We build high-pressure washing units for vehicles and yards and need a water pump for them: a horizontal triplex plunger pump with a bare drive shaft.
We will need 5,000 a year.

1. Output: at least 60 L/min at 70 bar and 1000 rpm, running continuously. A valve elsewhere in the unit limits the pressure.
2. Drive: an 11 kW motor through a flexible coupling with a 35 mm bore, a keyway for a 10 x 8 mm key and a hub 45 mm long. The coupling's housing has four holes for M10 on a 110 mm circle and a 90 mm centring bore.
3. Water: clean, up to 60 °C, arriving at 0.5 bar or more above atmosphere. Hoses are G1 in and G3/4 out, and either may come from the left or the right.
4. The water side must hold 1.5 times the working pressure without lasting deformation.
5. Room: 390 mm front to back, 340 mm wide including the shaft, 210 mm high. The pump stands on a flat plate and is held from below by four M10 screws.
6. Mass: at most 28 kg without oil.
7. The drive must run 3,000 hours before anyone opens the oil side.
8. Valves and water seals must be changed with common hand tools, with the pump on its plate and the oil left in.
9. Leaking water must show outside before it can reach the oil.
10. The pump travels filled with oil and must not leak on the way. In use it must breathe, and the oil level must be readable without tools.
11. It may cost us 350 euros to make.
12. The maker is a pump works that makes its own metal, plastic and sheet-rubber parts. Anything from another trade must be bought in finished. Assembly is by hand at a bench, with a small press.

**Design reasoning**

**What the motor can do to the pump**

1. *Plunger size.* At an expected 93% filling, 60 L/min needs 60,000 / (1000 × 3 × 0.93) = 21.5 cm³ a plunger. I take 36 mm and a 24 mm stroke: 24.4 cm³, or 68 L/min, which leaves room for wear. At the brief's limit a 30 mm plunger needs a 30.4 mm stroke and slides through its packing at 1.0 m/s instead of 0.8. A 42 mm one needs only 15.5 mm, but at 82 bar it loads its rod with 11.4 kN instead of 8.3.
2. *Pressure rating.* 11 kW at 1000 rpm is 105 N m. At about 91% mechanical efficiency that can raise 105 × 0.91 × 2π / 73.3 cm³ = 82 bar if the limiting valve is set high. I size everything for 82 bar and test at 123.

**A three-throw crank in a one-piece case**

3. *Case.* A case split at the shaft needs a sealed joint through both bearing bores. Instead, the crank's 48 mm webs, thrown 12 mm, sweep 72 mm and pass through an 80 mm bearing bore. The rods have split big ends, closed through the rear opening.
4. *Case material.* A plain 5 mm shell of 170 x 126 x 200 mm, open at the rear, weighs 1.9 kg in aluminium and 5.0 kg in iron. Those 3.1 kg alone would take the estimated 25.3 kg past 28. I choose die-cast A380.
5. *Bearings.* With two neighbouring plungers delivering, the nearer bearing carries 8.3 × (145 + 89) / 178 = 11 kN. A 40 x 80 deep-groove ball bearing, rated about 31 kN, lasts (31/11)³ = 22 million turns, or 370 hours. Taper roller bearings 30208, rated about 60 kN, give (60/11)^(10/3) = 286 million, or 4,700 hours.
6. *Side covers.* The taper turns 11 kN into 11 / (2 × 1.6) = 3.4 kN along the shaft. Each 3 mm cover corner takes 0.85 kN over 15 mm, from spigot to bolt: 6 × 12,750 / (54 × 3²) = 157 MPa. That is about the yield of die-cast aluminium, so the covers are forged C45. Their bolt holes lie on the housing's 110 mm circle. On the drive side, bolts shared with the housing would leave the cover loose whenever the housing is off. So four M4 countersunk screws hold this cover, flush beside the M10 holes; even alone they take the 0.85 kN each at 97 MPa. The 90 mm centring stands 4 mm high: behind a 1 mm chamfer in the housing's bore and its own of 0.5 mm it guides over 2.5 mm, where a 1.5 mm one would keep nothing.
7. *Crankshaft.* The middle 40 mm pin sees about 510 N m, or 81 MPa in bending before the fillet's stress raising. It is 42CrMo4 with ground R2 fillets. The 35 mm end twists at under 20 MPa, even counted as the 30 mm left under the keyway.
8. *Rods and crossheads.* A 70 mm rod leans at most 9.9 degrees and pushes sideways with 8.3 × tan 9.9° = 1.4 kN. A hardened crosshead takes this in a 38 mm guide. The alumina plunger sits on a 14 mm pilot, ground together with the guide diameter, so the brittle tube is loaded along its axis.

**Keeping water out of the oil**

9. *Two water seals.* The high-pressure packing pushes back with 8.2 × π/4 × (46² − 36²) = 5.3 kN, through brass rings into the rim of the case's well. What seeps past returns to the inlet through a 4 mm drilling. A second, low-pressure seal holds it in.
10. *An open gap behind them.* Drops that pass the second seal meet a 42 mm copper slinger in a 46 mm well and leave through 6 mm holes underneath. The rod's oil seal lies behind that.

**Six valves that come out on the spot**

11. *Valve layout.* Both valves of a cylinder could share one bore and one cap. The lower set would then have to pass the upper one's ledge, so it could be about 26 mm across instead of 32.5, with a 16 mm bore instead of 20. That is the suction valve, which has only 0.5 bar to fill the chamber. I put suction valves in front and delivery valves on top: one valve set and one cap, used six times.
12. *Valve opening.* A 4 mm lift leaves a ring about 2.9 mm wide, or 190 mm². The peak flow of 1.3 L/s passes at about 7 m/s.
13. *Manifold.* Milled from a block of 206 x 93 x 166 mm, it would start as 27 kg of brass. The cost aim decides for a hot forging in CW617N. Both galleries run straight through, with a port at each end and a plug for the spare one. At 123 bar in all three cylinders, eight M10 screws share 12.3 × 1662 × 3 = 61 kN, or 7.7 kN each on average.

**Oil that travels with the pump**

14. *Filler.* A sealed plug closes it in transit. A vented dipstick is packed loose and replaces the plug before use. A sight glass shows the level from behind.
15. *Heat.* About 9% of 11 kW, 1 kW, ends as heat in the drive, so the case and the rear cover have fins. These can't shed it alone: roughly 0.2 m² × 10 W/m²K × 60 K = 120 W in still air. How much the water carries off must be worked out before release, and an oil cooler added if the oil would still get too hot.

**How the pieces are made**

- Crankcase, rear cover, rods and caps: die cast with draft, then machined where they seal or run. Each big end is bored with its cap dowelled on.
- Crankshaft, side covers, manifold, valve caps: forged, with stock on the working faces. Straight tools and a disc cutter reach every manifold passage.
- Crossheads and wrist pins: turned from bar, hardened, ground.
- Brass rings, PTFE rings, valve seats: turned from tube.
- Poppets: cold headed, hardened, ground. Springs: coiled.
- Valve cages, head rings, dipstick, vent cap: injection moulded.
- Gasket, label, slingers: cut from sheet or strip.
- Machined edges of manifold, case and rear cover: left sharp, they could cut whoever assembles or services the pump. All are broken by 0.2 to 0.5 mm, with a brush in the machine and by hand where it doesn't reach, which costs a little time on each piece. The model draws them sharp.

**Bought in**

- Ceramic plungers, bearings, shims, seals, O-rings, packings.
- Screws, dowel sleeves, key, plugs, sealing rings, sight glass.

**Order of assembly**

1. Pin the rods to the crossheads and slide them into the guides from the rear, fully forward.
2. Pass the crankshaft through a bearing bore; fit bearings, shims and side covers.
3. Draw the rods onto the pins and screw on their own caps.
4. Press in the oil seals from the front; close the rear.
5. Fit slingers, plungers and their sealed bolts.
6. Load valves, caps and seal rings into the manifold, slide it over the plungers and tighten its screws crosswise.
7. Fit port plugs, key and label; fill with oil and close with the transit plug. Pack the dipstick, with its vent cap and O-ring, beside the pump.

**Against the brief**

1. Output: 68 L/min by calculation and rated 82 bar; filling to be tested. Continuous running isn't shown until the heat balance is worked out and the oil's temperature tested.
2. Drive: met, with 51 mm of shaft free beyond the seal. The housing sits on the 90 mm centring, and its four M10 bolts pass through the cover into the case. They must be 20 to 25 mm longer than the housing's flange is thick.
3. Water: ports met. The NBR, PTFE and acetal in the water stand 60 °C. Filling from 0.5 bar, also at 60 °C, to be tested; the valves should open at about 0.2 bar.
4. Overpressure: to be tested. I expect about 120 MPa in the manifold's walls at 123 bar, but near yield at the sharp edge where the valve window meets the delivery gallery. That edge needs a radius, which isn't in the model yet; its size and the stress left there must be worked out first.
5. Room: met, 351 x 300 x 187 mm within 390 x 340 x 210. Fixing: met, four feet tapped M10, 20 mm deep.
6. Mass: estimated 25.3 kg dry; to be weighed.
7. Life: bearings met, 4,700 hours by rating; wear of oil seals, rod eyes and guides to be tested.
8. Service: met by layout. Caps take a 36 mm ring spanner or socket, and the manifold comes off without opening the oil side.
9. Leaks: drain path met by layout, to be tested. A worn packing alone shows only as lost flow.
10. Oil: level and breathing met by layout; transit tightness to be tested.
11. Cost: not costed; the 350 euros must be checked piece by piece, at 5,000 a year, before tools are ordered. The forged manifold, the die castings, the single valve set and the standard bearings serve it.
12. Maker: met. Four cover screws and four manifold screws have little room for a powered driver, which hand assembly accepts.

Weak spots I accept: the rear cover has no spigot and is placed by its screws; the filler boss is only about 3 mm thick round the plug. One stays open: the dipstick's blade is thin at its level notch and can bend if knocked while loose, until a stiff sleeve, not in the model yet, protects it on the way.

design.py (build123d, millimetres) builds the pieces and their assembly, and ends with product, the parts list, where each made piece names the folder of its shop programs. Its other words: bodies: what moves as one, the first standing still; joins: how the copies of a body hold; joints: a tree, each at 0 in the pose drawn; stops: copies that meet at the end of a range; loops: pins that close a linkage; springs: their two ends; order: each copy with the way it comes from, and how far; show: about six seconds of the product at work; beside: lies by the product; part_of: the larger machine; yearly: how many are made in a year; spec: the ratings, loads, sizes and flows of such a product; aside: pushed off its place meanwhile. Part 1 of 2:

FILE: design.py
"""Triplex plunger pump: 68 L/min at 1000 rpm, 82 bar. The shaft runs along x, the plungers along y, the manifold is in front."""

import math

from build123d import *


# Threads: major diameter, pitch. G sizes are ISO 228 pipe threads
M4, M6, M10, M12, M36 = (4, 0.7), (6, 1), (10, 1.5), (12, 1.5), (36, 1.5)
G3_8, G1_2, G3_4, G1 = (16.66, 1.337), (20.96, 1.814), (26.44, 1.814), (33.25, 2.309)
PLAY, LEAD_IN = 0.05, 1  # of running fits and spigots, off the shaft; of bores that take a seal

# Layout
AXIS_Z = 87  # shaft and plungers above the floor
PITCH = 56
CYLINDERS = (-PITCH, 0, PITCH)
THROW, ROD_L, PLUNGER_D, PLUNGER_L = 12, 70, 36, 62  # 24.4 cm3 a plunger
THROW_ANGLES = (240, 0, 120)  # from the keyway
SHAFT_POSE = 22

# Crankcase, about the middle of the shaft
DRAFT, CORE_DRAFT = 1.5, 0.75
CASE_W, CASE_CORNER = 170.5, 10.5  # the long edges are rounder, for an even wall
CASE_REAR, CASE_STEP, CASE_FRONT = 60.5, -118, -141
ROOF = [(55, 63), (-99, 60), (-120, 53)]  # y, z
FLANGE_W, FLANGE_H, FLANGE_T, FLANGE_CORNER = 174, 132, 7, 8
SCREW_PADS = (CASE_W - 0.5, 125, 20, 5)  # the case's corners are filled out round the rear screws: width, height, length and radius
BLOCK_W, BLOCK_H, WING_Y = 190, 96, (-112, -102)
BOSS_W, BOSS_X, BOSS_CORNER = 96, 114, 8
FIN_PITCH, FINS, FIN_W, FIN_END = 15, 11, 4.6, -128
FIN_TOP = [(58, 65.8), (-99, 63.5), (-124, 55), (-130, 48)]  # y, z
LABEL_D, LABEL_T, LABEL_Z, RING_D, RING_Z = 48, 0.5, 63.5, 56, 66.5
FILLER, FILLER_D, FILLER_Z = (PITCH / 2, -78), 25, 68
FILLER_SEAT, FILLER_SINK = (17.6, 2.8), 18.6  # diameter and depth for the O-ring, and its lead-in
VENT_D, VENT_Y, VENT_DEPTH = 6, -135.5, 31
LEAKS = [(x, -132) for x in (-45, 0, 45)]  # drain holes underneath, beside the feet
ROOM_W, ROOM_H, ROOM_CORNER, ROOM_FILLET, ROOM_FRONT = 162, 118, 12.4, 4, -112
SEAL_WALL, SEAL_BOSS_D, SEAL_WEB = -104.5, 55, 51  # the guides widen here, to keep a 4.5 wall between the oil and the wet wells
GUIDE_D, GUIDE_OD, GUIDE_REAR, GUIDE_WEB = 38, 46, -57, 33
OIL_SEAL, OIL_SEAL_Y = (22, 40, 7), -101.5
GUIDE_BORES = [(46, OIL_SEAL_Y - OIL_SEAL[2] - 0.5 - CASE_FRONT), (OIL_SEAL[1], OIL_SEAL_Y - CASE_FRONT), (GUIDE_D, GUIDE_REAR - CASE_FRONT)]  # well (it centres the seal retainer, and its rim takes the packing's thrust), seal seat, guide: diameter and depth
POCKET_Z, POCKET_DEPTH, SCREW_BOSS_D = (26, 44), 25, 17  # cored out of the front block
WELL_OD, WEB_CORE_H, WEB_CORE_DEPTH = 52.4, 43, 29  # cored out between the wells
WING_POCKET, WING_FLOOR = [(-136, 21.5), (-113, 21.5), (-113, 42.5), (-99, 42.5)], 83.8  # y, z, and x: cored out of the sides
WELL_POCKET, WELL_FLOOR = [(-135.5, 21), (-116.5, 21)], 72  # it follows the wall of the outer well
GUIDE_POCKET, GUIDE_FLOOR = [(-104, 13), (-61, 13)], 79.5
BOSS_POCKET, BOSS_POCKET_DEPTH = [(45, 6), (45, 30.5), (32.5, 30.5)], 29  # on one side of each bolt, under the side covers; the other side is left for the open cover's screws
FEET, FOOT_D, FOOT_TAP, FOOT_CORE = [(x, y) for x in (-60, 60) for y in (35, -129)], 20, 20, (8, 39)  # tapped M10
TOE_W, TOE_H, TOE_L, TOE_DRAFT = 13, 9, 23, 6  # the front feet reach forward under the heavy manifold
HEAD_SCREWS = [(x, z) for x in (-82, -PITCH / 2, PITCH / 2, 82) for z in (-30, 30)]
REAR_SCREWS = [(x, z) for x in (-78, 78) for z in (-57.5, 57.5)]
BOLT_CIRCLE, CENTRING_D = 110, 90  # drive flange
SIDE_BOLTS = [(a * BOLT_CIRCLE / 8**0.5, b * BOLT_CIRCLE / 8**0.5) for a in (-1, 1) for b in (-1, 1)]
M10_TAP, SIDE_TAP, M6_TAP, M10_CLEAR, M6_CLEAR = 20.5, 25, 14, 11, 6.6  # thread depths and clearance holes

# Rear cover, from its joint face
GASKET_T, GASKET_SQUEEZE, GASKET_HOLE = 2, 0.4, 6.4  # soft, to stay tight where the cover bows between its screws
LID_FLANGE, LID_H, LID_WALL, LID_FIN_H, LID_BOSS_H, LID_BOSS_D = 5, 15, 4, 21, 17, 14.4
LID_W, LID_TALL, LID_SEAT, LID_SEAT_D = 164, 124, 12, 11
GLASS_Z, GLASS_BOSS = 10, (28, 29)  # diameter and height of the boss
GLASS_RING, GLASS_SQUEEZE = (21.2, 27, 2), 0.4  # its rubber washer
DRAIN_Z, DRAIN_BOSS = -49, (20, 23)  # at the bottom of the oil

# Side covers, from their joint face
COVER_W, COVER_T, CENTRING_H, NOSE_D, NOSE_H, COVER_DRAFT = 95, 3, 7, 56, 10, 5  # steel: the thin corners hold 3.4 kN of bearing thrust
COVER_SCREWS, COVER_SCREW_TAP = [(28, 41.5), (-41.5, 28), (-28, -41.5), (41.5, -28)], 10  # M4: they hold the open cover and leave its M10 holes to the coupling's housing
COVER_SCREW_HEAD, COVER_SCREW_SINK, M4_CLEAR = (8, 8.96), 0.1, 4.5  # diameters of the head and of its full cone; it lies just under the cover's face
SHAFT_SEAL, SEAL_PROUD, SEAL_STOP_D = (35, 47, 10), 2, 43  # how far the seal stands out of the nose, and the shoulder that it is pressed against
SHIM_BORE, SHIM_T = 63, 0.3  # the shims set the bearings' end play

# Taper roller bearing 30208
BEARING_BORE, BEARING_OD, BEARING_T, BEARING_B, BEARING_C = 40, 80, 19.75, 18, 16
ROLLERS, RACE_R, RACE_ANGLE, ROLLER_LEAN = 17, 32.3, 14, 12
SPIGOT_R, SPIGOT_L, SPIGOT_BORE, GROOVE_R, GROOVE_Z = (BEARING_OD - PLAY) / 2, 8, 70, 38, (-5.6, -2.4)  # the covers' spigot and its O-ring
SPIGOT = [(SPIGOT_BORE / 2 - 5, 0), (SPIGOT_BORE / 2 - 1, 0, 3), (SPIGOT_BORE / 2, -SPIGOT_L), (SPIGOT_R - 0.5, -SPIGOT_L), (SPIGOT_R, 0.5 - SPIGOT_L), (SPIGOT_R, GROOVE_Z[0]), (GROOVE_R, GROOVE_Z[0]), (GROOVE_R, GROOVE_Z[1]), (SPIGOT_R, GROOVE_Z[1]), (SPIGOT_R, 0), (SPIGOT_R, 1), (SPIGOT_BORE / 2 - 5, 1)]
BEARING_X, BEARING_DEPTH = BOSS_X - SPIGOT_L - SHIM_T, 37

# Crankshaft
SHAFT_D, SHAFT_END = 35, 177
KEY, KEY_X, KEYWAY_DEPTH, KEYWAY_R = (40, 10, 8), 151, 5, 0.5  # DIN 6885 A
KEYWAY_W = KEY[1] - 0.03  # P9, tight
PIN_D, PIN_W, WEB_D, CHEEK, CENTRE_D = 40, 28, 48, 3, 5
PIN_FILLET, JOURNAL_FILLET = 2, 1.2  # the journals' clears the bearing's 1.5 corner
SHOULDER_X, JOURNAL_END, JOURNAL_D = BEARING_X - BEARING_T, 105, BEARING_BORE + 0.02  # an m5 seat, tight in the bearing

# Connecting rod, crosshead and plunger
BIG_END_D, SMALL_END_D, SMALL_END_W, SHANK_W, SHANK_WEB = 50, 24, 17, 14, 4.5
BIG_END_W, BIG_END_CHAMFER = PIN_W - 1, PIN_FILLET + 0.2  # it floats 0.5 each way, clear of the crankpin's fillets
ROD_SCREW_Z, ROD_LUG, ROD_LUG_W, ROD_LUG_L, CAP_LUG_L, ROD_DRAFT = 26, 32, 12.5, 17, 14, 2
CAP_HOLE_D, CAP_SPOT_D = 6.4, 13
DOWEL_D, DOWEL_L, DOWEL_DEPTH = 8, 8, 4.2  # a sleeve round each screw, in H7 seats, sets the cap back where it was bored
WRIST_D, WRIST_GRIP, OIL_HOLE_D = 16, 0.03, 3
HEAD_REAR, HEAD_FRONT, STEM_D, STEM_END = 12, 18, OIL_SEAL[0], 53
PILOT_D, PILOT_PLAY, PILOT_L, PILOT_TAP = 14, 0.03, 14, 23.5  # ground in one holding with guide and stem, it centres the plunger
PILOT_END = STEM_END + PILOT_L
HEAD_FLATS = 28  # oil and air pass by the flats, so the stroke puts under 0.5 bar on the oil seal
SOCKET, SOCKET_FLOOR, SOCKET_R = (18, 30, 4.5), 13, 1
SLINGER_D, SLINGER_T, SLINGER_BORE, PLUNGER_BORE = 42, 0.5, 15, 10.5

# Manifold, from the middle of its rear face; depths run forward
FORGE_DRAFT, BODY_W, BODY_H = 2, 189, 97.6
STEP_DEPTH, DECK_Z, DECK_W, BLEND = (11.5, 15), 67, 152, 3
PORT_DEPTH, PORT_X, OUTLET_Z, OUTLET_D, COLLAR_D, COLLAR_L = 24, 103, 55, 37, 41, 4
SHOULDER_Z, SHOULDER_R, FLASH = 74.2, 3, 0.4  # the dies leave a seam over the outlets and along the shoulders
INLET_Z, INLET_D, INLET_BOSS_D, SUCTION_D, SUCTION_L = -58, 34, 45, 22, 69
DELIVERY_D, DELIVERY_DEPTH, OUTLET_TAP, INLET_TAP = 18, 27, 17, 18
COLUMN_D, COLUMN_DEPTH, TOP_SEAT, FRONT_SEAT, FRONT_Z, BOSS_WEB = 54, 57.5, 82, 93, -54, 28
PAD_W, PAD_H, PAD_DEPTH, SCREW_SEAT, SPOT_D = 185, 81, 73, 72, 18  # under the manifold screws
BORES = [(50, 18), (46, 32), (38, 68.5)]  # rings, packing, chamber: diameter and depth
PACKING_LEAD_IN = 2  # the packing goes in lips first
VALVE_BORE, VALVE_DEPTH, CAP_TAP, CAP_CORE, CAP_SEAT, PASSAGE_D = 32.5, 54, 21, 45.5, (38.4, 4.2), 20  # the thread's core runs on past the cross holes
WINDOW_D, WINDOW_OFFSET, WINDOW_Z = 32, 11.5, (46, 56)  # from the top valves to the gallery
RETURN_D, RETURN_DEPTH, RETURN_ANGLE, RETURN_L = 4, 15.5, 60, 28  # seepage back to the inlet, drilled through the middle of the ring bore's mouth

# Valve cap, from the underside of its flange
CAP_D, CAP_FLANGE, CAP_H, RECESS_HEX, RECESS_DEPTH = 54, 5, 18, 20, 15
CAP_HEX, HEX_DRAFT = 35.9, 1  # at its root, for a 36 spanner (ISO 4759-1: 36 at most)
CAP_SHANK = [(16.8, 0), (16.8, -4.2), (18, -5.4), (18, -17.5), (16.5, -19), (16.5, -20.8), (16, -21.3)]  # r, z

# Valve and seal stack: outlines as r, z
LIFT, SPRING_D, SPRING_WIRE, SPRING_Z, SPRING_L, SPRING_FREE = 4, 16, 1, 12, 17, 25
CAGE_D, CAGE_FOOT_Z, CAGE_FOOT_W, CAGE_LEG, CAGE_CUP_D, CAGE_CUP_Z = 31.6, (6, 11), 10, 3.8, 21.2, (20, 31.5)
CAGE_H = VALVE_DEPTH + CAP_SHANK[-1][1] + 0.04  # the least height, toleranced +0.3: the cap bears on the cage
PIP_D, PIP_H, PIP_R = 1.6, 0.6, 13.5  # through four pips, which flatten and take up that tolerance before the legs yield
VALVE_GUIDE_D, VALVE_GUIDE_Z, POPPET_STEM_D, POPPET_END, POPPET_BALL = 8, 17.5, 7.8, 28, 15
SEAT = [(10, 0), (13.75, 0), (14.25, 0.5), (14.25, 3.4), (16.15, 3.4), (16.15, 6), (13.1, 6), (13.1, 8), (13.5, 8), (13.5, 9), (12.9, 10), (11.5, 10), (10, 8.5)]
POPPET_CENTRE = SEAT[-1][1] - SEAT[-1][0] + POPPET_BALL * 2**0.5  # of its spherical face, which shuts on the seat's 45 degree cone even if it leans
POPPET = [(0, 8.4), (12, 8.4), (12, SPRING_Z), (6.9, SPRING_Z), (6.4, VALVE_GUIDE_Z - LIFT), (POPPET_STEM_D / 2, VALVE_GUIDE_Z - LIFT, 0.4), (POPPET_STEM_D / 2, POPPET_END - 0.8), (3.3, POPPET_END), (0, POPPET_END)]
CAGE_ROOM = [(0, 6), (13.65, 6), (13.55, 10.3), (12.6, 10.3), (12.4, 16.5), (10.9, 20), (8.6, 20), (8.4, 29), (6.7, 29), (6.4, VALVE_GUIDE_Z),
             (VALVE_GUIDE_D / 2 + 0.5, VALVE_GUIDE_Z), (VALVE_GUIDE_D / 2 + 0.13, VALVE_GUIDE_Z + 0.4), (VALVE_GUIDE_D / 2, CAGE_CUP_Z[1]), (0, CAGE_CUP_Z[1])]
CAGE_BARB = [(13.65, 6), (14, 6), (14, 8.2), (13.15, 7.7), (13.15, 7)]  # each leg springs 0.35 aside as the seat snaps in
WELL_FIT, RING_FIT, PACKING_FIT = [(d - PLAY) / 2 for d, _ in (GUIDE_BORES[0], *BORES[:2])]  # the retainers centre the manifold on the wells
RETAINER = [(18.3, -4), (22.5, -4), (WELL_FIT, -3.5), (WELL_FIT, 0), (RING_FIT, 0), (RING_FIT, 1.5), (23, 1.5), (23, 4.7), (RING_FIT, 4.7), (RING_FIT, 11.5), (24.5, 12), (22.4, 12), (22, 11.3), (22, 6.7), (18.3, 6.7)]
LANTERN = [(18.3, 12), (24.9, 12), (24.9, 13.5), (PACKING_FIT, 13.5), (PACKING_FIT, 21), (18.3, 21), (18.3, 17), (19, 17), (19, 14), (18.3, 14)]  # its nose reaches past the lead-in
LANTERN_HOLES, LANTERN_HOLE_D = 4, 2.5
BACK_UP = [(18.05, 21), (22.95, 21), (22.95, 23), (18.05, 23)]
PACKING = [(18.1, 23), (22.9, 23), (23, 29), (22.6, 30), (22.2, 30), (20.5, 27), (18.8, 30), (18.4, 30), (18, 29)]
HEAD_RING = [(19.7, 27.9), (20.1, 27.2), (20.9, 27.2), (21.3, 27.9), (21.4, 30.4, 0.6), (22.7, 30.4), (22.7, 32), (19.5, 32)]  # its nose stands 0.5 into the V: that spreads the lips, and holds the rings against the crankcase; the slim ridge leaves the rubber room to swell
RIDGE_NOTCHES, RIDGE_NOTCH_W = 4, 2  # across the head ring's ridge: the water reaches both lips
GATE_FLAT = 0.4  # on the head ring's rim: it keeps the gate's stub off the packing bore
U_CUP = [(18.1, 6.7), (21.9, 6.7), (22, 10.8), (21.5, 11.7), (20.8, 11.7), (20, 9.4), (19.2, 11.7), (18.5, 11.7), (18, 10.8)]

# Transit plug and dipstick, from the shoulder that seats on the filler
PLUG_D, PLUG_FLANGE, PLUG_HEX, PLUG_H, PLUG_SOCKET, PLUG_SLOT_R, PLUG_SLOT_W = 25, 2, 22, 9, 8, 7.5, 2
FILLER_SHANK = [(7.2, 0), (7.2, -2.8), (8.33, -3.6), (8.33, -10), (7.3, -11)]  # r, z, G3/8
KNOB_D, KNOB_Z, KNOB_RIBS, KNOB_SEAT_D, SKIRT_D, SKIRT_Z = 28, (2.5, 9.5), 40, 21.2, 14.4, -25
STICK_W, STICK_T, STICK_Z, LEVEL_Z, NOTCH_Y = (6.5, 4.5), (3.8, 3), -76, (-68, -57), 0.6
KNOB_ROOM = [(0, -22.5), (4.7, -22.5), (5, 2.3), (8, 2.3), (8, 4.5), (11.6, 4.5), (11.6, 7.6), (11.15, 8.1), (11.15, 8.8), (11.6, 9.5), (0, 9.5)]
VENT_CAP = [(0.8, 11), (9.5, 11), (9.6, 5.5), (10.9, 5.5), (11.55, 6.9), (11.55, 7.6), (11.1, 7.6), (11.1, 9.5), (13.5, 9.5), (13.4, 12), (12.6, 12.8), (0.8, 12.8)]
BREATHER_D, BREATHER_R = 1.5, 3.3
DIPSTICK_AT, DIPSTICK_HEADING = (183, -115), 5.5

FORWARD, REARWARD, RIGHT, LEFT, DOWN = Rot(90, 0, 0), Rot(-90, 0, 0), Rot(0, 90, 0), Rot(0, -90, 0), Rot(180, 0, 0)
UPWARD = (Align.CENTER, Align.CENTER, Align.MIN)
INWARD = (Align.CENTER, Align.CENTER, Align.MAX)


def slope(degrees):
    return math.tan(math.radians(degrees))


def turned(outline):
    """An outline of r, z revolved about z; a third number rounds its corner."""
    with BuildPart() as part:
        with BuildSketch(Plane.XZ) as section:
            Polygon(*[p[:2] for p in outline], align=None)
            for r, z, radius in [p for p in outline if len(p) == 3]:
                fillet(section.vertices().sort_by_distance((r, z))[0], radius)
        revolve(axis=Axis.Z)
    return part.part


def post(d, height, draft):
    """A drafted boss that is d across at its top, z = 0, and reaches down by height."""
    return turned([(0, 0), (d / 2, 0), (d / 2 + height * slope(draft), -height), (0, -height)])


def drilled(d, depth):
    """A hole from z = 0 downward that ends in the drill's point."""
    return turned([(0, 0), (d / 2, 0), (d / 2, -depth), (0, -depth - d / 2 * slope(20))])


def bored(*steps, lead_in=LEAD_IN):
    """A stepped bore from z = 0 downward, as diameters and depths, with a lead-in for seals."""
    r = steps[0][0] / 2
    tops = [lead_in, *[depth for _, depth in steps]]
    return turned([(0, 0), (r + lead_in * slope(30), 0), *[(d / 2, -z) for (d, depth), top in zip(steps, tops) for z in (top, depth)], (0, -tops[-1])])


def tapped(thread, depth):
    """A tapped hole from z = 0 downward, drilled two pitches deeper."""
    r, core, floor = thread[0] / 2, (thread[0] - thread[1]) / 2, depth + 2 * thread[1]
    return turned([(0, 0), (r, 0), (r, -depth), (core, -depth), (core, -floor), (0, -floor - core * slope(20))])


def mirrored(half):
    """An outline from its right half."""
    return half + [(-a, b) for a, b in reversed(half)]


def both_ways(half):
    """An outline from its upper half."""
    return half + [(a, -b, *radius) for a, b, *radius in reversed(half)]


def drafted_section(w, h, corner, draft=DRAFT):
    """A rounded section that is widest at its parting line."""
    top = w / 2 - h / 2 * slope(draft)
    with BuildSketch() as section:
        Polygon(*mirrored([(top, -h / 2), (w / 2, 0), (top, h / 2)]), align=None)
        fillet([v for v in section.vertices() if abs(v.Y) > 1], corner)
    return section.sketch


def opening():
    """The crankcase's rear opening, with its corners left for the screws."""
    with BuildSketch() as mouth:
        Rectangle(ROOM_W, ROOM_H)
        chamfer(mouth.vertices(), ROOM_CORNER)
        fillet(mouth.vertices(), ROOM_FILLET)
    return mouth.sketch

# ---------------------------------------------------------------- crankcase and covers

def case_outside(stock=0):
    """The crankcase's outer form; stock lies on the faces that are machined."""
    with BuildPart() as case:
        with BuildSketch():
            Polygon(*mirrored([(CASE_W / 2, CASE_STEP), (CASE_W / 2, CASE_REAR - 2)]), align=None)
        extrude(amount=FLANGE_H / 2, both=True, taper=DRAFT)
        with BuildSketch(Plane.YZ):
            Polygon(*both_ways([(CASE_REAR, ROOF[0][1] + 0.1), *ROOF[1:]]), align=None)
        extrude(amount=CASE_W, both=True, mode=Mode.INTERSECT)
        fillet([e for e in case.edges() if abs(e.center().X) > 80 and abs(e.center().Z) > 55], CASE_CORNER)
        fillet([e for e in case.edges() if e.center().Y < CASE_STEP + 2 and (abs(e.center().X) > 1 or abs(e.center().Z) > 1)], 2)
        # rear flange and screw pads
        for w, h, t, corner in (FLANGE_W, FLANGE_H, FLANGE_T, FLANGE_CORNER), SCREW_PADS:
            with BuildPart(mode=Mode.ADD):
                with BuildSketch(Plane.XZ.offset(-CASE_REAR - stock)):
                    add(drafted_section(w, h, corner))
                extrude(amount=t + stock)
                with BuildSketch(Plane.YZ):
                    root, tip = CASE_REAR - t, CASE_REAR - t + h * slope(DRAFT)
                    Polygon((CASE_REAR + 2, h), (tip, h), (root, 0), (tip, -h), (CASE_REAR + 2, -h), align=None)
                extrude(amount=w, both=True, mode=Mode.INTERSECT)
        # front block, with wings for the outer manifold screws
        with BuildPart(mode=Mode.ADD):
            with BuildSketch():
                Polygon(*mirrored([(BLOCK_W / 2, CASE_FRONT - 5), (BLOCK_W / 2, WING_Y[0]), (CASE_W / 2 - 2, WING_Y[1] + 2)]), align=None)
            extrude(amount=BLOCK_H / 2, both=True, taper=DRAFT)
            split(bisect_by=Plane.XZ.offset(stock - CASE_FRONT), keep=Keep.BOTTOM)
        # bearing bosses
        with BuildSketch(Plane.YZ):
            add(drafted_section(BOSS_W, BOSS_W, BOSS_CORNER, CORE_DRAFT))
        extrude(amount=BOSS_X + stock, both=True)
        fillet([e for e in case.edges() if abs(abs(e.center().X) - CASE_W / 2) < 2 and max(abs(e.center().Y), abs(e.center().Z)) < BOSS_W / 2 + 1 and e.bounding_box().size.Y < BOSS_W], 1.5)
        # cooling fins
        with BuildPart(mode=Mode.PRIVATE) as fin:
            with BuildSketch(Plane.XY.offset(BLOCK_H / 2 - 1)):
                with Locations((0, FIN_END / 2 + CASE_REAR)):
                    SlotOverall(2 * CASE_REAR - FIN_END, FIN_W, rotation=90)
            extrude(amount=FLANGE_H / 4, taper=2)
            with BuildSketch(Plane.YZ) as side:
                Polygon((FIN_TOP[0][0], 0), *FIN_TOP, (FIN_TOP[-1][0], 0), align=None)
                fillet([v for v in side.vertices() if FIN_TOP[-1][0] < v.X < 0], 8)
            extrude(amount=FIN_W, both=True, mode=Mode.INTERSECT)
            fillet([e for e in fin.edges() if e.bounding_box().min.Z > 54 and abs(e.center().X) > 1 and e.bounding_box().size.Y > 0.5], 1.3)
        with GridLocations(FIN_PITCH, 1, FINS, 1):
            add(fin.part)
        # label ring, filler boss and feet
        add(Pos(0, 0, RING_Z) * post(RING_D - 2, 9, 12))
        add(turned([(0, LABEL_Z), (LABEL_D / 2 + 0.3, LABEL_Z), (LABEL_D / 2 + 0.9, RING_Z), (0, RING_Z)]), mode=Mode.SUBTRACT)
        add(Pos(*FILLER, FILLER_Z) * post(FILLER_D - 1, 12, 3))
        with Locations(*[Pos(x, y, -AXIS_Z) * DOWN for x, y in FEET]):
            add(post(FOOT_D, AXIS_Z - 45, DRAFT))
        with BuildPart(mode=Mode.ADD):
            with BuildSketch(*[Plane((x, y, -AXIS_Z), (1, 0, 0), (0, -1, 0)) for x, y in FEET if y < 0]):
                RectangleRounded(TOE_W, 2 * TOE_H, 4)
            extrude(amount=TOE_L, taper=TOE_DRAFT)
            split(bisect_by=Plane.XY.offset(-AXIS_Z))
    return case.part


def case_room():
    """The oil room, open to the rear, round the three crosshead guides."""
    with BuildPart() as room:
        with BuildSketch(Plane.XZ.offset(-CASE_REAR)):
            add(opening())
        extrude(amount=CASE_REAR - ROOM_FRONT, taper=CORE_DRAFT)
        with BuildSketch(Plane.YZ):
            Polygon(*both_ways([(CASE_REAR, ROOM_H), (ROOF[1][0] + 30, ROOF[1][1] + 5), (ROOM_FRONT, ROOF[1][1] - 9)]), align=None)
        extrude(amount=ROOM_W, both=True, mode=Mode.INTERSECT)
        with Locations(*[Pos(x, GUIDE_REAR) * REARWARD for x in CYLINDERS]):
            add(post(GUIDE_OD, GUIDE_REAR - ROOM_FRONT, DRAFT), mode=Mode.SUBTRACT)
            add(Pos(0, 0, SEAL_WALL - GUIDE_REAR) * post(SEAL_BOSS_D, SEAL_WALL - ROOM_FRONT, 3), mode=Mode.SUBTRACT)
        with BuildSketch(Plane.XZ.offset(-SEAL_WALL)):
            Rectangle(2 * PITCH, SEAL_WEB)
        extrude(amount=SEAL_WALL - ROOM_FRONT, taper=-3, mode=Mode.SUBTRACT)
        with BuildSketch(Plane.XZ.offset(-GUIDE_REAR)):  # the outer guides are tied to the side walls
            with GridLocations(ROOM_W, 1, 2, 1):
                Rectangle(ROOM_W - 2 * PITCH, GUIDE_WEB)
        extrude(amount=GUIDE_REAR - ROOM_FRONT, taper=-DRAFT, mode=Mode.SUBTRACT)
    return room.part


def front_pockets():
    """What is cored out of the front block: the webs between the wells, and a channel along the top and the bottom."""
    with BuildPart() as pockets:
        with BuildSketch(Plane.XZ.offset(-CASE_FRONT)) as webs:
            Rectangle(2 * PITCH, WEB_CORE_H)
            with GridLocations(PITCH, 1, 3, 1):
                Circle(WELL_OD / 2, mode=Mode.SUBTRACT)
            fillet(webs.vertices(), 2)
        extrude(amount=-WEB_CORE_DEPTH, taper=1)
        with BuildPart(mode=Mode.ADD):
            with BuildSketch(Plane.XZ.offset(-CASE_FRONT)):
                with GridLocations(1, sum(POCKET_Z), 1, 2):
                    RectangleRounded(BLOCK_W - 13.5, POCKET_Z[1] - POCKET_Z[0], 2)
            extrude(amount=-POCKET_DEPTH, taper=2)
            with Locations(*[Pos(x, CASE_FRONT, z) * FORWARD for x, z in HEAD_SCREWS]):
                add(post(SCREW_BOSS_D, POCKET_DEPTH, 2), mode=Mode.SUBTRACT)
    return pockets.part


def side_pockets():
    """What is cored out of the right side: the wing, the wall along the outer guide, and the corners of the bearing boss."""
    with BuildPart() as pockets:
        for outline, floor in (WING_POCKET, WING_FLOOR), (WELL_POCKET, WELL_FLOOR), (GUIDE_POCKET, GUIDE_FLOOR):
            with BuildSketch(Plane.YZ.offset(floor)) as pocket:
                Polygon(*both_ways(outline), align=None)
                fillet(pocket.vertices(), 3)
            extrude(amount=BOSS_X + 1 - floor, dir=(1, 0, 0), taper=-3)
        with Locations(Pos(PITCH, CASE_FRONT) * REARWARD):
            Cylinder(SEAL_BOSS_D / 2, ROOM_FRONT - CASE_FRONT, align=UPWARD, mode=Mode.SUBTRACT)
        with BuildSketch(Plane.YZ.offset(BOSS_X)) as wedges:
            with PolarLocations(0, 4):
                Polygon(*BOSS_POCKET, align=None)
            fillet(wedges.vertices(), 2)
        extrude(amount=BOSS_POCKET_DEPTH, dir=(-1, 0, 0), taper=DRAFT)
    return pockets.part


def foot_cores():
    """The cored holes in the feet; the front ones reach up to the block."""
    d, depth = FOOT_CORE
    return [Pos(x, y, -AXIS_Z) * DOWN * post(d, depth if y < 0 else FOOT_TAP + 3, -DRAFT) for x, y in FEET]


def make_crankcase():
    with BuildPart() as case:
        add(case_outside())
        add([case_room(), front_pockets(), side_pockets(), mirror(side_pockets(), Plane.YZ, mode=Mode.PRIVATE), *foot_cores()], mode=Mode.SUBTRACT)
        with Locations(*[way * Pos(0, 0, BOSS_X) for way in (LEFT, RIGHT)]):
            add(bored((BEARING_OD, BEARING_DEPTH)), mode=Mode.SUBTRACT)
        with Locations(*[Pos(x, CASE_FRONT) * FORWARD for x in CYLINDERS]):
            (well, floor), *seats = GUIDE_BORES
            Cylinder(well / 2, floor, align=INWARD, mode=Mode.SUBTRACT)
            add(Pos(0, 0, -floor) * bored(*[(d, depth - floor) for d, depth in seats]), mode=Mode.SUBTRACT)
        with Locations(*[Pos(x, VENT_Y, BLOCK_H / 2) for x in CYLINDERS], *[Pos(x, y, -BLOCK_H / 2) * DOWN for x, y in LEAKS]):
            Cylinder(VENT_D / 2, VENT_DEPTH, align=INWARD, mode=Mode.SUBTRACT)
        with Locations((*FILLER, FILLER_Z)):
            CounterSinkHole(FILLER_SEAT[0] / 2, FILLER_SINK / 2, FILLER_SEAT[1], 90)
            Cylinder(G3_8[0] / 2, 16, align=INWARD, mode=Mode.SUBTRACT)
        with Locations(*[Pos(x, CASE_FRONT, z) * FORWARD for x, z in HEAD_SCREWS]):
            add(tapped(M10, M10_TAP), mode=Mode.SUBTRACT)
        with Locations(*[way * Pos(a, b, BOSS_X) for way in (LEFT, RIGHT) for a, b in SIDE_BOLTS]):
            add(tapped(M10, SIDE_TAP), mode=Mode.SUBTRACT)
        with Locations(*[RIGHT * Pos(a, b, BOSS_X) for a, b in COVER_SCREWS]):
            add(tapped(M4, COVER_SCREW_TAP), mode=Mode.SUBTRACT)
        with Locations(*[Pos(x, CASE_REAR, z) * REARWARD for x, z in REAR_SCREWS]):
            add(tapped(M6, M6_TAP), mode=Mode.SUBTRACT)
        with Locations(*[Pos(x, y, -AXIS_Z) * DOWN for x, y in FEET]):
            add(tapped(M10, FOOT_TAP), mode=Mode.SUBTRACT)
    return case.part


def make_gasket():
    with BuildPart() as gasket:
        with BuildSketch():
            add(drafted_section(FLANGE_W, FLANGE_H, FLANGE_CORNER))
            add(opening(), mode=Mode.SUBTRACT)
            with Locations(*REAR_SCREWS):
                Circle(GASKET_HOLE / 2, mode=Mode.SUBTRACT)
        extrude(amount=GASKET_T)
    return gasket.part


def rear_fin(height, low=0.75 - FLANGE_H / 2, high=FLANGE_H / 2 - 0.75):
    with BuildPart() as fin:
        with BuildSketch():
            with Locations((0, (low + high) / 2)):
                Rectangle(FIN_W + 0.8, high - low)
        extrude(amount=height, taper=2.5)
        fillet(fin.edges().filter_by(Axis.X).group_by(Axis.Z)[-1], 6)
        fillet([e for e in fin.edges() if e.center().Z > 1 and abs(e.center().X) > 1], 1.4)
    return fin.part


def lid_room():
    with BuildPart() as room:
        with BuildSketch():
            add(opening())
            offset(amount=-1.5)
        extrude(amount=LID_H - LID_WALL, taper=4)
        fillet(room.edges().group_by(Axis.Z)[-1], 1.5)
    return room.part


def rear_cover_blank(stock=0):
    """The rear cover without its holes: z runs rearward, y up."""
    with BuildPart() as lid:
        with BuildSketch():
            add(drafted_section(FLANGE_W, FLANGE_H, FLANGE_CORNER))
        extrude(amount=LID_FLANGE, taper=3)
        with BuildPart(mode=Mode.ADD) as dome:
            with BuildSketch():
                RectangleRounded(LID_W, LID_TALL, 12)
            extrude(amount=LID_H, taper=3)
            fillet(dome.edges().group_by(Axis.Z)[-1], 3)
        with Locations(*[(k * FIN_PITCH, 0) for k in range(-4, 5) if abs(k) > 1]):
            add(rear_fin(LID_FIN_H))
        with Locations((-FIN_PITCH, 0), (FIN_PITCH, 0)):  # these stop short of the sight glass
            add([rear_fin(LID_FIN_H, high=GLASS_Z - GLASS_BOSS[0] / 2), rear_fin(LID_FIN_H, low=GLASS_Z + GLASS_BOSS[0] / 2)])
        add(rear_fin(LID_H + 1.5))
        with Locations(*[(x, y, LID_BOSS_H) for x, y in REAR_SCREWS]):
            add(post(LID_BOSS_D - 1, LID_BOSS_H, DRAFT))
        for y, (d, h) in (GLASS_Z, GLASS_BOSS), (DRAIN_Z, DRAIN_BOSS):
            add(Pos(0, y, h + stock) * post(d - 2 * stock * slope(3), h - 2 + stock, 3))
        add(lid_room(), mode=Mode.SUBTRACT)
        if stock:
            extrude(lid.faces().sort_by(Axis.Z)[0], stock)
    return lid.part


def make_rear_cover():
    with BuildPart() as lid:
        add(rear_cover_blank())
        with Locations(*[(x, y, LID_BOSS_H) for x, y in REAR_SCREWS]):
            CounterBoreHole(M6_CLEAR / 2, LID_SEAT_D / 2, LID_BOSS_H - LID_SEAT)
        for y, (d, _) in (GLASS_Z, G1_2), (DRAIN_Z, M12):
            with Locations((0, y)):
                Hole(d / 2)
    return lid.part


def cover_plate(stock=0):
    with BuildPart() as plate:
        with BuildSketch(Plane.XY.offset(-stock)):
            RectangleRounded(*[COVER_W + 2 * stock * slope(COVER_DRAFT)] * 2, BOSS_CORNER)
        extrude(amount=COVER_T + 2 * stock, taper=COVER_DRAFT)
    return plate.part


def make_closed_cover():
    with BuildPart() as cover:
        add(cover_plate())
        add(turned(SPIGOT))
        with Locations(*SIDE_BOLTS):
            Hole(M10_CLEAR / 2)
    return cover.part


def make_open_cover():
    with BuildPart() as cover:
        add(make_closed_cover())
        add(turned([(0, 0), (CENTRING_D / 2, 0), (CENTRING_D / 2, CENTRING_H - 0.5), (CENTRING_D / 2 - 0.5, CENTRING_H), (NOSE_D / 2, CENTRING_H, 1), (NOSE_D / 2, NOSE_H), (0, NOSE_H)]))
        with Locations(*[(a, b, COVER_T) for a, b in COVER_SCREWS]):
            CounterSinkHole(M4_CLEAR / 2, COVER_SCREW_HEAD[1] / 2 + COVER_SCREW_SINK, COVER_T + 1, 90)
        add(Pos(0, 0, NOSE_H) * bored((SHAFT_SEAL[1], SHAFT_SEAL[2] - SEAL_PROUD), (SEAL_STOP_D, NOSE_H)), mode=Mode.SUBTRACT)
    return cover.part


def make_label():
    with BuildPart() as label:
        Cylinder(LABEL_D / 2, LABEL_T, align=UPWARD)
    return label.part


# ---------------------------------------------------------------- crank drive

def throw(angle):
    """A crankpin's y and z, angle degrees from the top toward the front."""
    return -THROW * math.sin(math.radians(angle)), THROW * math.cos(math.radians(angle))


PINS = [(x, *throw(a)) for x, a in zip(CYLINDERS, THROW_ANGLES)]
CRANK_PATH = [(-SHOULDER_X, 0, 0), (CHEEK - SHOULDER_X, 0, 0), *[(x + s * (PIN_W / 2 + CHEEK), y, z) for x, y, z in PINS for s in (-1, 1)], (SHOULDER_X - CHEEK, 0, 0), (SHOULDER_X, 0, 0)]


def crank_webs():
    """The forged middle of the crankshaft: round all along, and swung from pin to pin."""
    with BuildPart() as webs:
        for a, b in zip(CRANK_PATH, CRANK_PATH[1:]):
            with BuildSketch(Plane(a, (0, 1, 0), (1, 0, 0))):
                Circle(WEB_D / 2)
            extrude(amount=(Vector(b) - Vector(a)).length, dir=Vector(b) - Vector(a))
    return webs.part


JOURNAL = [(WEB_D / 2, SHOULDER_X), (JOURNAL_D / 2, SHOULDER_X, JOURNAL_FILLET), (JOURNAL_D / 2, JOURNAL_END - 1), (JOURNAL_D / 2 - 1, JOURNAL_END)]
DRIVE_END = [(SHAFT_D / 2, JOURNAL_END, JOURNAL_FILLET), (SHAFT_D / 2, SHAFT_END - 1.5), (SHAFT_D / 2 - 1.5, SHAFT_END)]
CRANKPIN = both_ways([(WEB_D / 2 + 1, PIN_W / 2), ((PIN_D - PLAY) / 2, PIN_W / 2, PIN_FILLET)])


def make_crankshaft():
    with BuildPart() as shaft:
        add(crank_webs())
        root = [(0, SHOULDER_X - 1), (WEB_D / 2, SHOULDER_X - 1)]
        add(RIGHT * turned([*root, *JOURNAL, *DRIVE_END, (0, SHAFT_END)]))
        add(LEFT * turned([*root, *JOURNAL, (0, JOURNAL_END)]))
        with Locations(*[Pos(pin) * RIGHT for pin in PINS]):
            add(turned(CRANKPIN), mode=Mode.SUBTRACT)
        with BuildSketch(Plane.XY.offset(SHAFT_D / 2)):
            with Locations((KEY_X, 0)):
                SlotOverall(KEY[0], KEYWAY_W)
        extrude(amount=-KEYWAY_DEPTH, mode=Mode.SUBTRACT)
        fillet(shaft.edges(Select.LAST).group_by(Axis.Z)[0], KEYWAY_R)
        with Locations(Pos(SHAFT_END, 0) * RIGHT, *[Pos(-JOURNAL_END, y, z) * LEFT for _, y, z in [(0, 0, 0), *PINS]]):
            Cone(0, CENTRE_D / 2, CENTRE_D / 2 / slope(30), align=INWARD, mode=Mode.SUBTRACT)  # centres for journals and pins
    return shaft.part


BIG_EYE = both_ways([(0, BIG_END_W / 2), (PIN_D / 2 + BIG_END_CHAMFER, BIG_END_W / 2), (PIN_D / 2, BIG_END_W / 2 - BIG_END_CHAMFER)])


def big_end(lug):
    """The big end with its two screw lugs, drawn whole; the rod keeps the half toward -y, the cap the other."""
    with BuildPart() as half:
        with BuildSketch():
            Circle(BIG_END_D / 2)
        extrude(amount=BIG_END_W / 2, both=True, taper=ROD_DRAFT)
        with BuildSketch():
            RectangleRounded(2 * ROD_LUG, 2 * lug, 3)
        extrude(amount=ROD_LUG_W / 2, both=True, taper=ROD_DRAFT)
    return half.part


def rod_blank(stock=0):
    """The connecting rod without its holes: the eyes lie along z, the small end toward -y."""
    with BuildPart() as rod:
        add(big_end(ROD_LUG_L))
        split(bisect_by=Plane.XZ.offset(-stock))
        with BuildSketch():
            with Locations((0, -ROD_L)):
                Circle(SMALL_END_D / 2 + 0.3)
        extrude(amount=SMALL_END_W / 2, both=True, taper=ROD_DRAFT)
        with BuildSketch():
            Polygon(*mirrored([(8.5, -ROD_L), (12, -PIN_D / 2)]), align=None)
        extrude(amount=SHANK_W / 2, both=True, taper=ROD_DRAFT)
        with BuildPart(mode=Mode.PRIVATE) as flute:
            with BuildSketch(Plane.XY.offset(SHANK_W / 2)) as outline:
                Polygon(*mirrored([(6, SMALL_END_D / 2 + 1 - ROD_L), (8.7, -BIG_END_D / 2 - 0.1)]), align=None)
                fillet(outline.vertices(), 1.5)
            extrude(amount=(SHANK_WEB - SHANK_W) / 2, taper=4.5)
        add([flute.part, mirror(flute.part, Plane.XY, mode=Mode.PRIVATE)], mode=Mode.SUBTRACT)
    return rod.part


def make_connecting_rod():
    with BuildPart() as rod:
        add(rod_blank())
        add(turned(BIG_EYE), mode=Mode.SUBTRACT)
        with Locations((0, -ROD_L)):
            Hole(WRIST_D / 2)
        with Locations(*[Pos(x, 0) * REARWARD for x in (-ROD_SCREW_Z, ROD_SCREW_Z)]):
            CounterBoreHole(M6[0] / 2, DOWEL_D / 2, DOWEL_DEPTH, ROD_LUG_L + 3)
        with Locations(Pos(0, -ROD_L) * RIGHT):
            Cylinder(OIL_HOLE_D / 2, SMALL_END_D, align=UPWARD, mode=Mode.SUBTRACT)
    return rod.part


def rod_cap_blank(stock=0):
    with BuildPart() as cap:
        add(big_end(CAP_LUG_L + 1))
        split(bisect_by=Plane.XZ.offset(stock), keep=Keep.BOTTOM)
    return cap.part

def make_rod_cap():
    with BuildPart() as cap:
        add(rod_cap_blank())
        add(turned(BIG_EYE), mode=Mode.SUBTRACT)
        with Locations(*[Pos(x, 0) * REARWARD for x in (-ROD_SCREW_Z, ROD_SCREW_Z)]):
            Cylinder(DOWEL_D / 2, DOWEL_DEPTH, align=UPWARD, mode=Mode.SUBTRACT)
        with Locations(*[Pos(x, BIG_END_D / 2) * REARWARD for x in (-ROD_SCREW_Z, ROD_SCREW_Z)]):
            CounterBoreHole(CAP_HOLE_D / 2, CAP_SPOT_D / 2, BIG_END_D / 2 - CAP_LUG_L)
        with Locations(REARWARD):
            Hole(OIL_HOLE_D / 2)
    return cap.part

CROSSHEAD = [(GUIDE_D / 2 - 0.8, -HEAD_REAR), ((GUIDE_D - PLAY) / 2, 0.8 - HEAD_REAR), ((GUIDE_D - PLAY) / 2, HEAD_FRONT - 0.8), (GUIDE_D / 2 - 0.8, HEAD_FRONT),
             (STEM_D / 2 + 0.8, HEAD_FRONT), (STEM_D / 2, HEAD_FRONT + 0.8), (STEM_D / 2, STEM_END - 2), (STEM_D / 2 - 0.7, STEM_END),
             ((PILOT_D - PILOT_PLAY) / 2, STEM_END, SLINGER_T), ((PILOT_D - PILOT_PLAY) / 2, PILOT_END - 1), (PILOT_D / 2 - 0.5, PILOT_END)]
WRIST_PIN_D = WRIST_D - 0.04
WRIST_PIN = both_ways([(0, HEAD_FLATS / 2), (WRIST_PIN_D / 2 - 0.5, HEAD_FLATS / 2), (WRIST_PIN_D / 2, HEAD_FLATS / 2 - 1)])


def make_crosshead():
    with BuildPart() as head:
        add(turned([(0, -HEAD_REAR), *CROSSHEAD, (0, PILOT_END)]))
        with BuildSketch(Plane.XY.offset(SOCKET_FLOOR)):
            RectangleRounded(*SOCKET)
        extrude(amount=-SOCKET_FLOOR - HEAD_REAR, mode=Mode.SUBTRACT)
        fillet(head.edges().filter_by_position(Axis.Z, SOCKET_FLOOR - 0.1, SOCKET_FLOOR + 0.1), SOCKET_R)
        with Locations(RIGHT):
            Hole((WRIST_PIN_D - WRIST_GRIP) / 2)
        Box(HEAD_FLATS, 2 * GUIDE_D, 2 * PILOT_END, mode=Mode.INTERSECT)
        add(Pos(0, 0, PILOT_END) * tapped(M10, PILOT_TAP), mode=Mode.SUBTRACT)
    return head.part


def make_wrist_pin():
    return turned(WRIST_PIN)


def washer(bore, d, t):
    with BuildPart() as ring:
        Cylinder(d / 2, t, align=UPWARD)
        Hole(bore / 2)
    return ring.part


def make_slinger():
    return washer(SLINGER_BORE, SLINGER_D, SLINGER_T)


# ---------------------------------------------------------------- water end

def at_depth(depth):
    return Plane.XZ.offset(depth)


SEAM_ROOT = Vector(BODY_W / 2 - SHOULDER_R, SHOULDER_Z - SHOULDER_R)
SEAM = [SEAM_ROOT, *[SEAM_ROOT + Vector(SHOULDER_R + rise, 0).rotate(Axis.Z, angle) for angle, rise in ((30, -0.02), (45, FLASH), (60, -0.02))]]


def manifold_forging():
    """The manifold's forged form, drawn on past the faces that are machined."""
    lean, over = slope(FORGE_DRAFT), 4
    with BuildPart() as body:
        # the deck over the delivery gallery, and the valve columns that blend into it
        with BuildSketch(Plane.YZ) as deck:
            ledge, rise = BODY_H / 2 - PORT_DEPTH * lean, DECK_Z + (COLUMN_DEPTH - STEP_DEPTH[1]) * lean
            Polygon((over, 0), (over, ledge - over * lean), (-STEP_DEPTH[0], ledge + STEP_DEPTH[0] * lean), (-STEP_DEPTH[1], DECK_Z), (-COLUMN_DEPTH, rise), (-COLUMN_DEPTH, 0), align=None)
            fillet([v for v in deck.vertices() if -PORT_DEPTH < v.X < 0], BLEND)
        extrude(amount=DECK_W / 2 + 2, both=True)
        with BuildSketch(Plane.XY.offset(FRONT_Z)) as columns:
            with Locations((0, -COLUMN_DEPTH)):
                Rectangle(2 * PITCH, 16)
                with GridLocations(PITCH, 1, 3, 1):
                    Circle(COLUMN_D / 2)
            fillet([v for v in columns.vertices() if abs(v.X) < PITCH], 1.8)
        extrude(amount=TOP_SEAT + over - FRONT_Z)
        fillet([e for e in body.edges() if DECK_Z < e.center().Z < rise + 0.01 and -COLUMN_DEPTH + 1 < e.center().Y < -PORT_DEPTH and abs(e.center().X) < DECK_W / 2], BLEND)
        # body, drafted both ways from the ports, and the pad for the screws
        with BuildSketch(at_depth(PORT_DEPTH)) as section:
            RectangleRounded(BODY_W, BODY_H, 5)
        extrude(amount=COLUMN_DEPTH - PORT_DEPTH, taper=FORGE_DRAFT)
        extrude(section.sketch, -PORT_DEPTH - over, taper=FORGE_DRAFT)
        with BuildSketch(at_depth(COLUMN_DEPTH - 2)):
            RectangleRounded(PAD_W, PAD_H, 10)
        extrude(amount=PAD_DEPTH - COLUMN_DEPTH + 2, taper=FORGE_DRAFT)
        # suction gallery and valve bosses
        with Locations(Pos(0, -PORT_DEPTH, INLET_Z) * RIGHT):
            Cylinder(INLET_D / 2, DECK_W + 8)
        r, length = COLUMN_D / 2 + 0.5, FRONT_SEAT - PORT_DEPTH
        with Locations(*[Pos(x, -FRONT_SEAT, FRONT_Z) * FORWARD for x in CYLINDERS]):
            add(turned([(0, over), (r - over * lean, over), (r + length * lean, -length), (r - 5, -length - 9), (0, -length - 9)]))
        with BuildSketch(at_depth(FRONT_SEAT + over)):
            with Locations((0, FRONT_Z)):
                Rectangle(2 * PITCH, BOSS_WEB)
        extrude(amount=-length - over, taper=-FORGE_DRAFT)
        fillet([e for e in body.edges().filter_by(Axis.Z) if abs(e.center().Y + PAD_DEPTH) < 0.01 and abs(e.center().X) < PITCH + COLUMN_D / 2], 2)
        # port bosses, and the shoulders that tie the outlets to the columns
        with BuildPart(mode=Mode.PRIVATE) as end:
            x, r, c = DECK_W / 2, OUTLET_D / 2, COLLAR_D / 2
            with BuildSketch(at_depth(PORT_DEPTH)) as shoulder:
                Polygon((x - 8, 40), (BODY_W / 2, 40), (BODY_W / 2, SHOULDER_Z), (x - 0.7, SHOULDER_Z), (x - 4, DECK_Z + 0.2), (x - 8, DECK_Z + 0.2), align=None)
                fillet([v for v in shoulder.vertices() if v.Y > DECK_Z and v.X > x - 8], SHOULDER_R)
                Polygon(*SEAM, align=None)
            way = Vector(-lean, -1, lean) * (COLUMN_DEPTH - PORT_DEPTH)
            extrude(amount=way.length, dir=way)
            with BuildSketch(Plane.XY.offset(OUTLET_Z)) as boss:
                with Locations((0, -PORT_DEPTH)):
                    Polygon((x - 6, 0), (PORT_X + over, 0), (PORT_X + over, c), (PORT_X - COLLAR_L, c), (PORT_X - COLLAR_L - 2, r), (x - 1, r), (x - 6, r - 11), align=None)
                fillet([v for v in boss.vertices() if x - 2 < v.X < x], 5)
            revolve(axis=Axis((0, -PORT_DEPTH, OUTLET_Z), (1, 0, 0)))
            with BuildSketch(at_depth(PORT_DEPTH)):
                with Locations((0, OUTLET_Z + FLASH)):
                    Polygon((x + 6, 0), (PORT_X + over, 0), (PORT_X + over, c), (PORT_X - COLLAR_L, c), (PORT_X - COLLAR_L - 2, r), (x + 6, r), align=None)
            extrude(amount=2 * FLASH, both=True, taper=40)
            r = INLET_BOSS_D / 2
            add(Pos(0, -PORT_DEPTH, INLET_Z) * RIGHT * turned([(0, x), (r - 6, x), (r, x + 6), (r, PORT_X + over), (0, PORT_X + over)]))
        add([end.part, mirror(end.part, Plane.YZ, mode=Mode.PRIVATE)])
    return body.part


def valve_places():
    """Mouths of the three suction and the three delivery valves."""
    return [Pos(x, -FRONT_SEAT, FRONT_Z) * FORWARD for x in CYLINDERS] + [Pos(x, -COLUMN_DEPTH, TOP_SEAT) for x in CYLINDERS]


def return_places():
    """Where the seepage drillings start, in the floor of the ring bores."""
    return [Pos(x, -RETURN_DEPTH, -BORES[0][0] / 2) * Rot(RETURN_ANGLE - 90, 0, 0) for x in CYLINDERS]


def make_manifold():
    with BuildPart() as head:
        add(manifold_forging())
        with Locations((0, 0, TOP_SEAT)):
            Box(2 * PORT_X, FRONT_SEAT, 2 * AXIS_Z, align=(Align.CENTER, Align.MAX, Align.MAX), mode=Mode.INTERSECT)
        with Locations(*[Pos(x, 0) * REARWARD for x in CYLINDERS]):
            add(bored(*BORES), mode=Mode.SUBTRACT)
            add(Pos(0, 0, -BORES[0][1]) * bored((BORES[1][0], 2 * PACKING_LEAD_IN), lead_in=PACKING_LEAD_IN), mode=Mode.SUBTRACT)
        with Locations(*valve_places()):
            add(bored(CAP_SEAT, (M36[0], CAP_TAP), (M36[0] - M36[1], CAP_CORE)), mode=Mode.SUBTRACT)
            add(Pos(0, 0, -CAP_CORE) * bored((VALVE_BORE, VALVE_DEPTH - CAP_CORE)), mode=Mode.SUBTRACT)
        with Locations(*valve_places()[:3]):
            add(drilled(PASSAGE_D, SUCTION_L), mode=Mode.SUBTRACT)
        with Locations(*valve_places()[3:]):
            Cylinder(PASSAGE_D / 2, TOP_SEAT - FRONT_Z, align=INWARD, mode=Mode.SUBTRACT)
        with BuildSketch(Plane.XY.offset(WINDOW_Z[0])):
            with Locations(*[(x, WINDOW_OFFSET / 2 - COLUMN_DEPTH) for x in CYLINDERS]):
                SlotCenterToCenter(WINDOW_OFFSET, WINDOW_D, rotation=90)
        extrude(amount=WINDOW_Z[1] - WINDOW_Z[0], mode=Mode.SUBTRACT)
        for d, depth, z in (DELIVERY_D, DELIVERY_DEPTH, OUTLET_Z), (SUCTION_D, PORT_DEPTH, INLET_Z):
            with Locations(Pos(0, -depth, z) * RIGHT):
                Cylinder(d / 2, 2 * PORT_X, mode=Mode.SUBTRACT)
        for (d, pitch), depth, z in (G3_4, OUTLET_TAP, OUTLET_Z), (G1, INLET_TAP, INLET_Z):
            with Locations(*[Pos(0, -PORT_DEPTH, z) * way * Pos(0, 0, PORT_X) for way in (LEFT, RIGHT)]):
                Cylinder(d / 2, depth, align=INWARD, mode=Mode.SUBTRACT)
                Cylinder((d - pitch) / 2, depth + 2 * pitch, align=INWARD, mode=Mode.SUBTRACT)
        with Locations(*[Pos(x, -FRONT_SEAT, z) * FORWARD for x, z in HEAD_SCREWS]):
            CounterBoreHole(M10_CLEAR / 2, SPOT_D / 2, FRONT_SEAT - SCREW_SEAT)
        with Locations(*return_places()):
            Cylinder(RETURN_D / 2, 2 * RETURN_L, mode=Mode.SUBTRACT)
    return head.part


def valve_cap_head():
    """The forged head: flange, hexagon and recess."""
    with BuildPart() as head:
        add(Pos(0, 0, CAP_FLANGE) * post(CAP_D - 0.5, CAP_FLANGE, 3))
        fillet(head.edges().sort_by(Axis.Z)[-1], 1.2)
        with BuildPart(mode=Mode.ADD) as hexagon:
            with BuildSketch(Plane.XY.offset(CAP_FLANGE)) as outline:
                RegularPolygon(CAP_HEX / 2, 6, major_radius=False, rotation=30)
                fillet(outline.vertices(), 1.5)
            extrude(amount=CAP_H - CAP_FLANGE, taper=HEX_DRAFT)
            add(Pos(0, 0, CAP_H) * post(CAP_HEX - 1, CAP_H, 60), mode=Mode.INTERSECT)
        fillet([e for e in head.edges().filter_by_position(Axis.Z, CAP_FLANGE - 0.1, CAP_FLANGE + 0.1) if not e.is_closed], 1.2)
        with BuildSketch(Plane.XY.offset(CAP_H)) as recess:
            RegularPolygon(RECESS_HEX / 2, 6, major_radius=False, rotation=30)
            fillet(recess.vertices(), 2.8)
        extrude(amount=-RECESS_DEPTH, taper=5, mode=Mode.SUBTRACT)
        fillet(head.edges().filter_by_position(Axis.Z, CAP_H - RECESS_DEPTH - 0.1, CAP_H - RECESS_DEPTH + 0.1), 1.2)
        add(Pos(0, 0, CAP_H - RECESS_DEPTH + 0.5) * post(10, 1, 20))
    return head.part


def make_valve_cap():
    with BuildPart() as cap:
        add(valve_cap_head())
        add(turned([(0, 0), *CAP_SHANK, (0, CAP_SHANK[-1][1])]))
    return cap.part


def make_valve_seat():
    return turned(SEAT)


def make_poppet():
    with BuildPart() as poppet:
        add(turned(POPPET))
        with Locations((0, 0, POPPET_CENTRE)):
            Sphere(POPPET_BALL, mode=Mode.INTERSECT)
    return poppet.part


def make_valve_spring():
    return washer(SPRING_D - 2 * SPRING_WIRE, SPRING_D, SPRING_L)


def make_valve_cage():
    """A cup for the spring round the poppet's guide, on four springy legs with barbed feet."""
    (sole, ankle), (rim, roof), top = CAGE_FOOT_Z, CAGE_CUP_Z, CAGE_H - PIP_H
    with BuildPart() as cage:
        add(Pos(0, 0, roof) * post(CAGE_CUP_D, roof - VALVE_GUIDE_Z, 1) - turned([(7, VALVE_GUIDE_Z), (12, VALVE_GUIDE_Z), (12, rim), (7, rim)]))
        with BuildSketch(Plane.XY.offset(ankle)):
            with PolarLocations((CAGE_D - 0.6 + CAGE_CUP_D - 4) / 4, 4):
                Rectangle((CAGE_D - 0.6 - CAGE_CUP_D + 4) / 2, CAGE_LEG)
        extrude(amount=top - ankle, taper=1)
        with PolarLocations(PIP_R, 4):
            add(Pos(0, 0, CAGE_H) * post(PIP_D, PIP_H, 20))
        with BuildPart(mode=Mode.PRIVATE) as feet:
            with BuildSketch(Plane.XY.offset(sole)):
                Rectangle(2 * CAGE_D, CAGE_FOOT_W)
                Rectangle(CAGE_FOOT_W, 2 * CAGE_D)
            extrude(amount=ankle - sole, taper=1)
            add(Pos(0, 0, ankle) * post(CAGE_D, ankle - sole, 1), mode=Mode.INTERSECT)
        add(feet.part)
        add(turned(CAGE_ROOM), mode=Mode.SUBTRACT)
        add(feet.part & turned(CAGE_BARB))
    return cage.part


def make_seal_retainer():
    return turned(RETAINER)


def make_intermediate_ring():
    with BuildPart() as ring:
        add(turned(LANTERN))
        with Locations(*[Pos(0, 0, RETURN_DEPTH) * Rot(0, 0, 360 * k / LANTERN_HOLES) * RIGHT for k in range(LANTERN_HOLES // 2)]):
            Hole(LANTERN_HOLE_D / 2)
    return ring.part


def make_back_up_ring():
    return turned(BACK_UP)
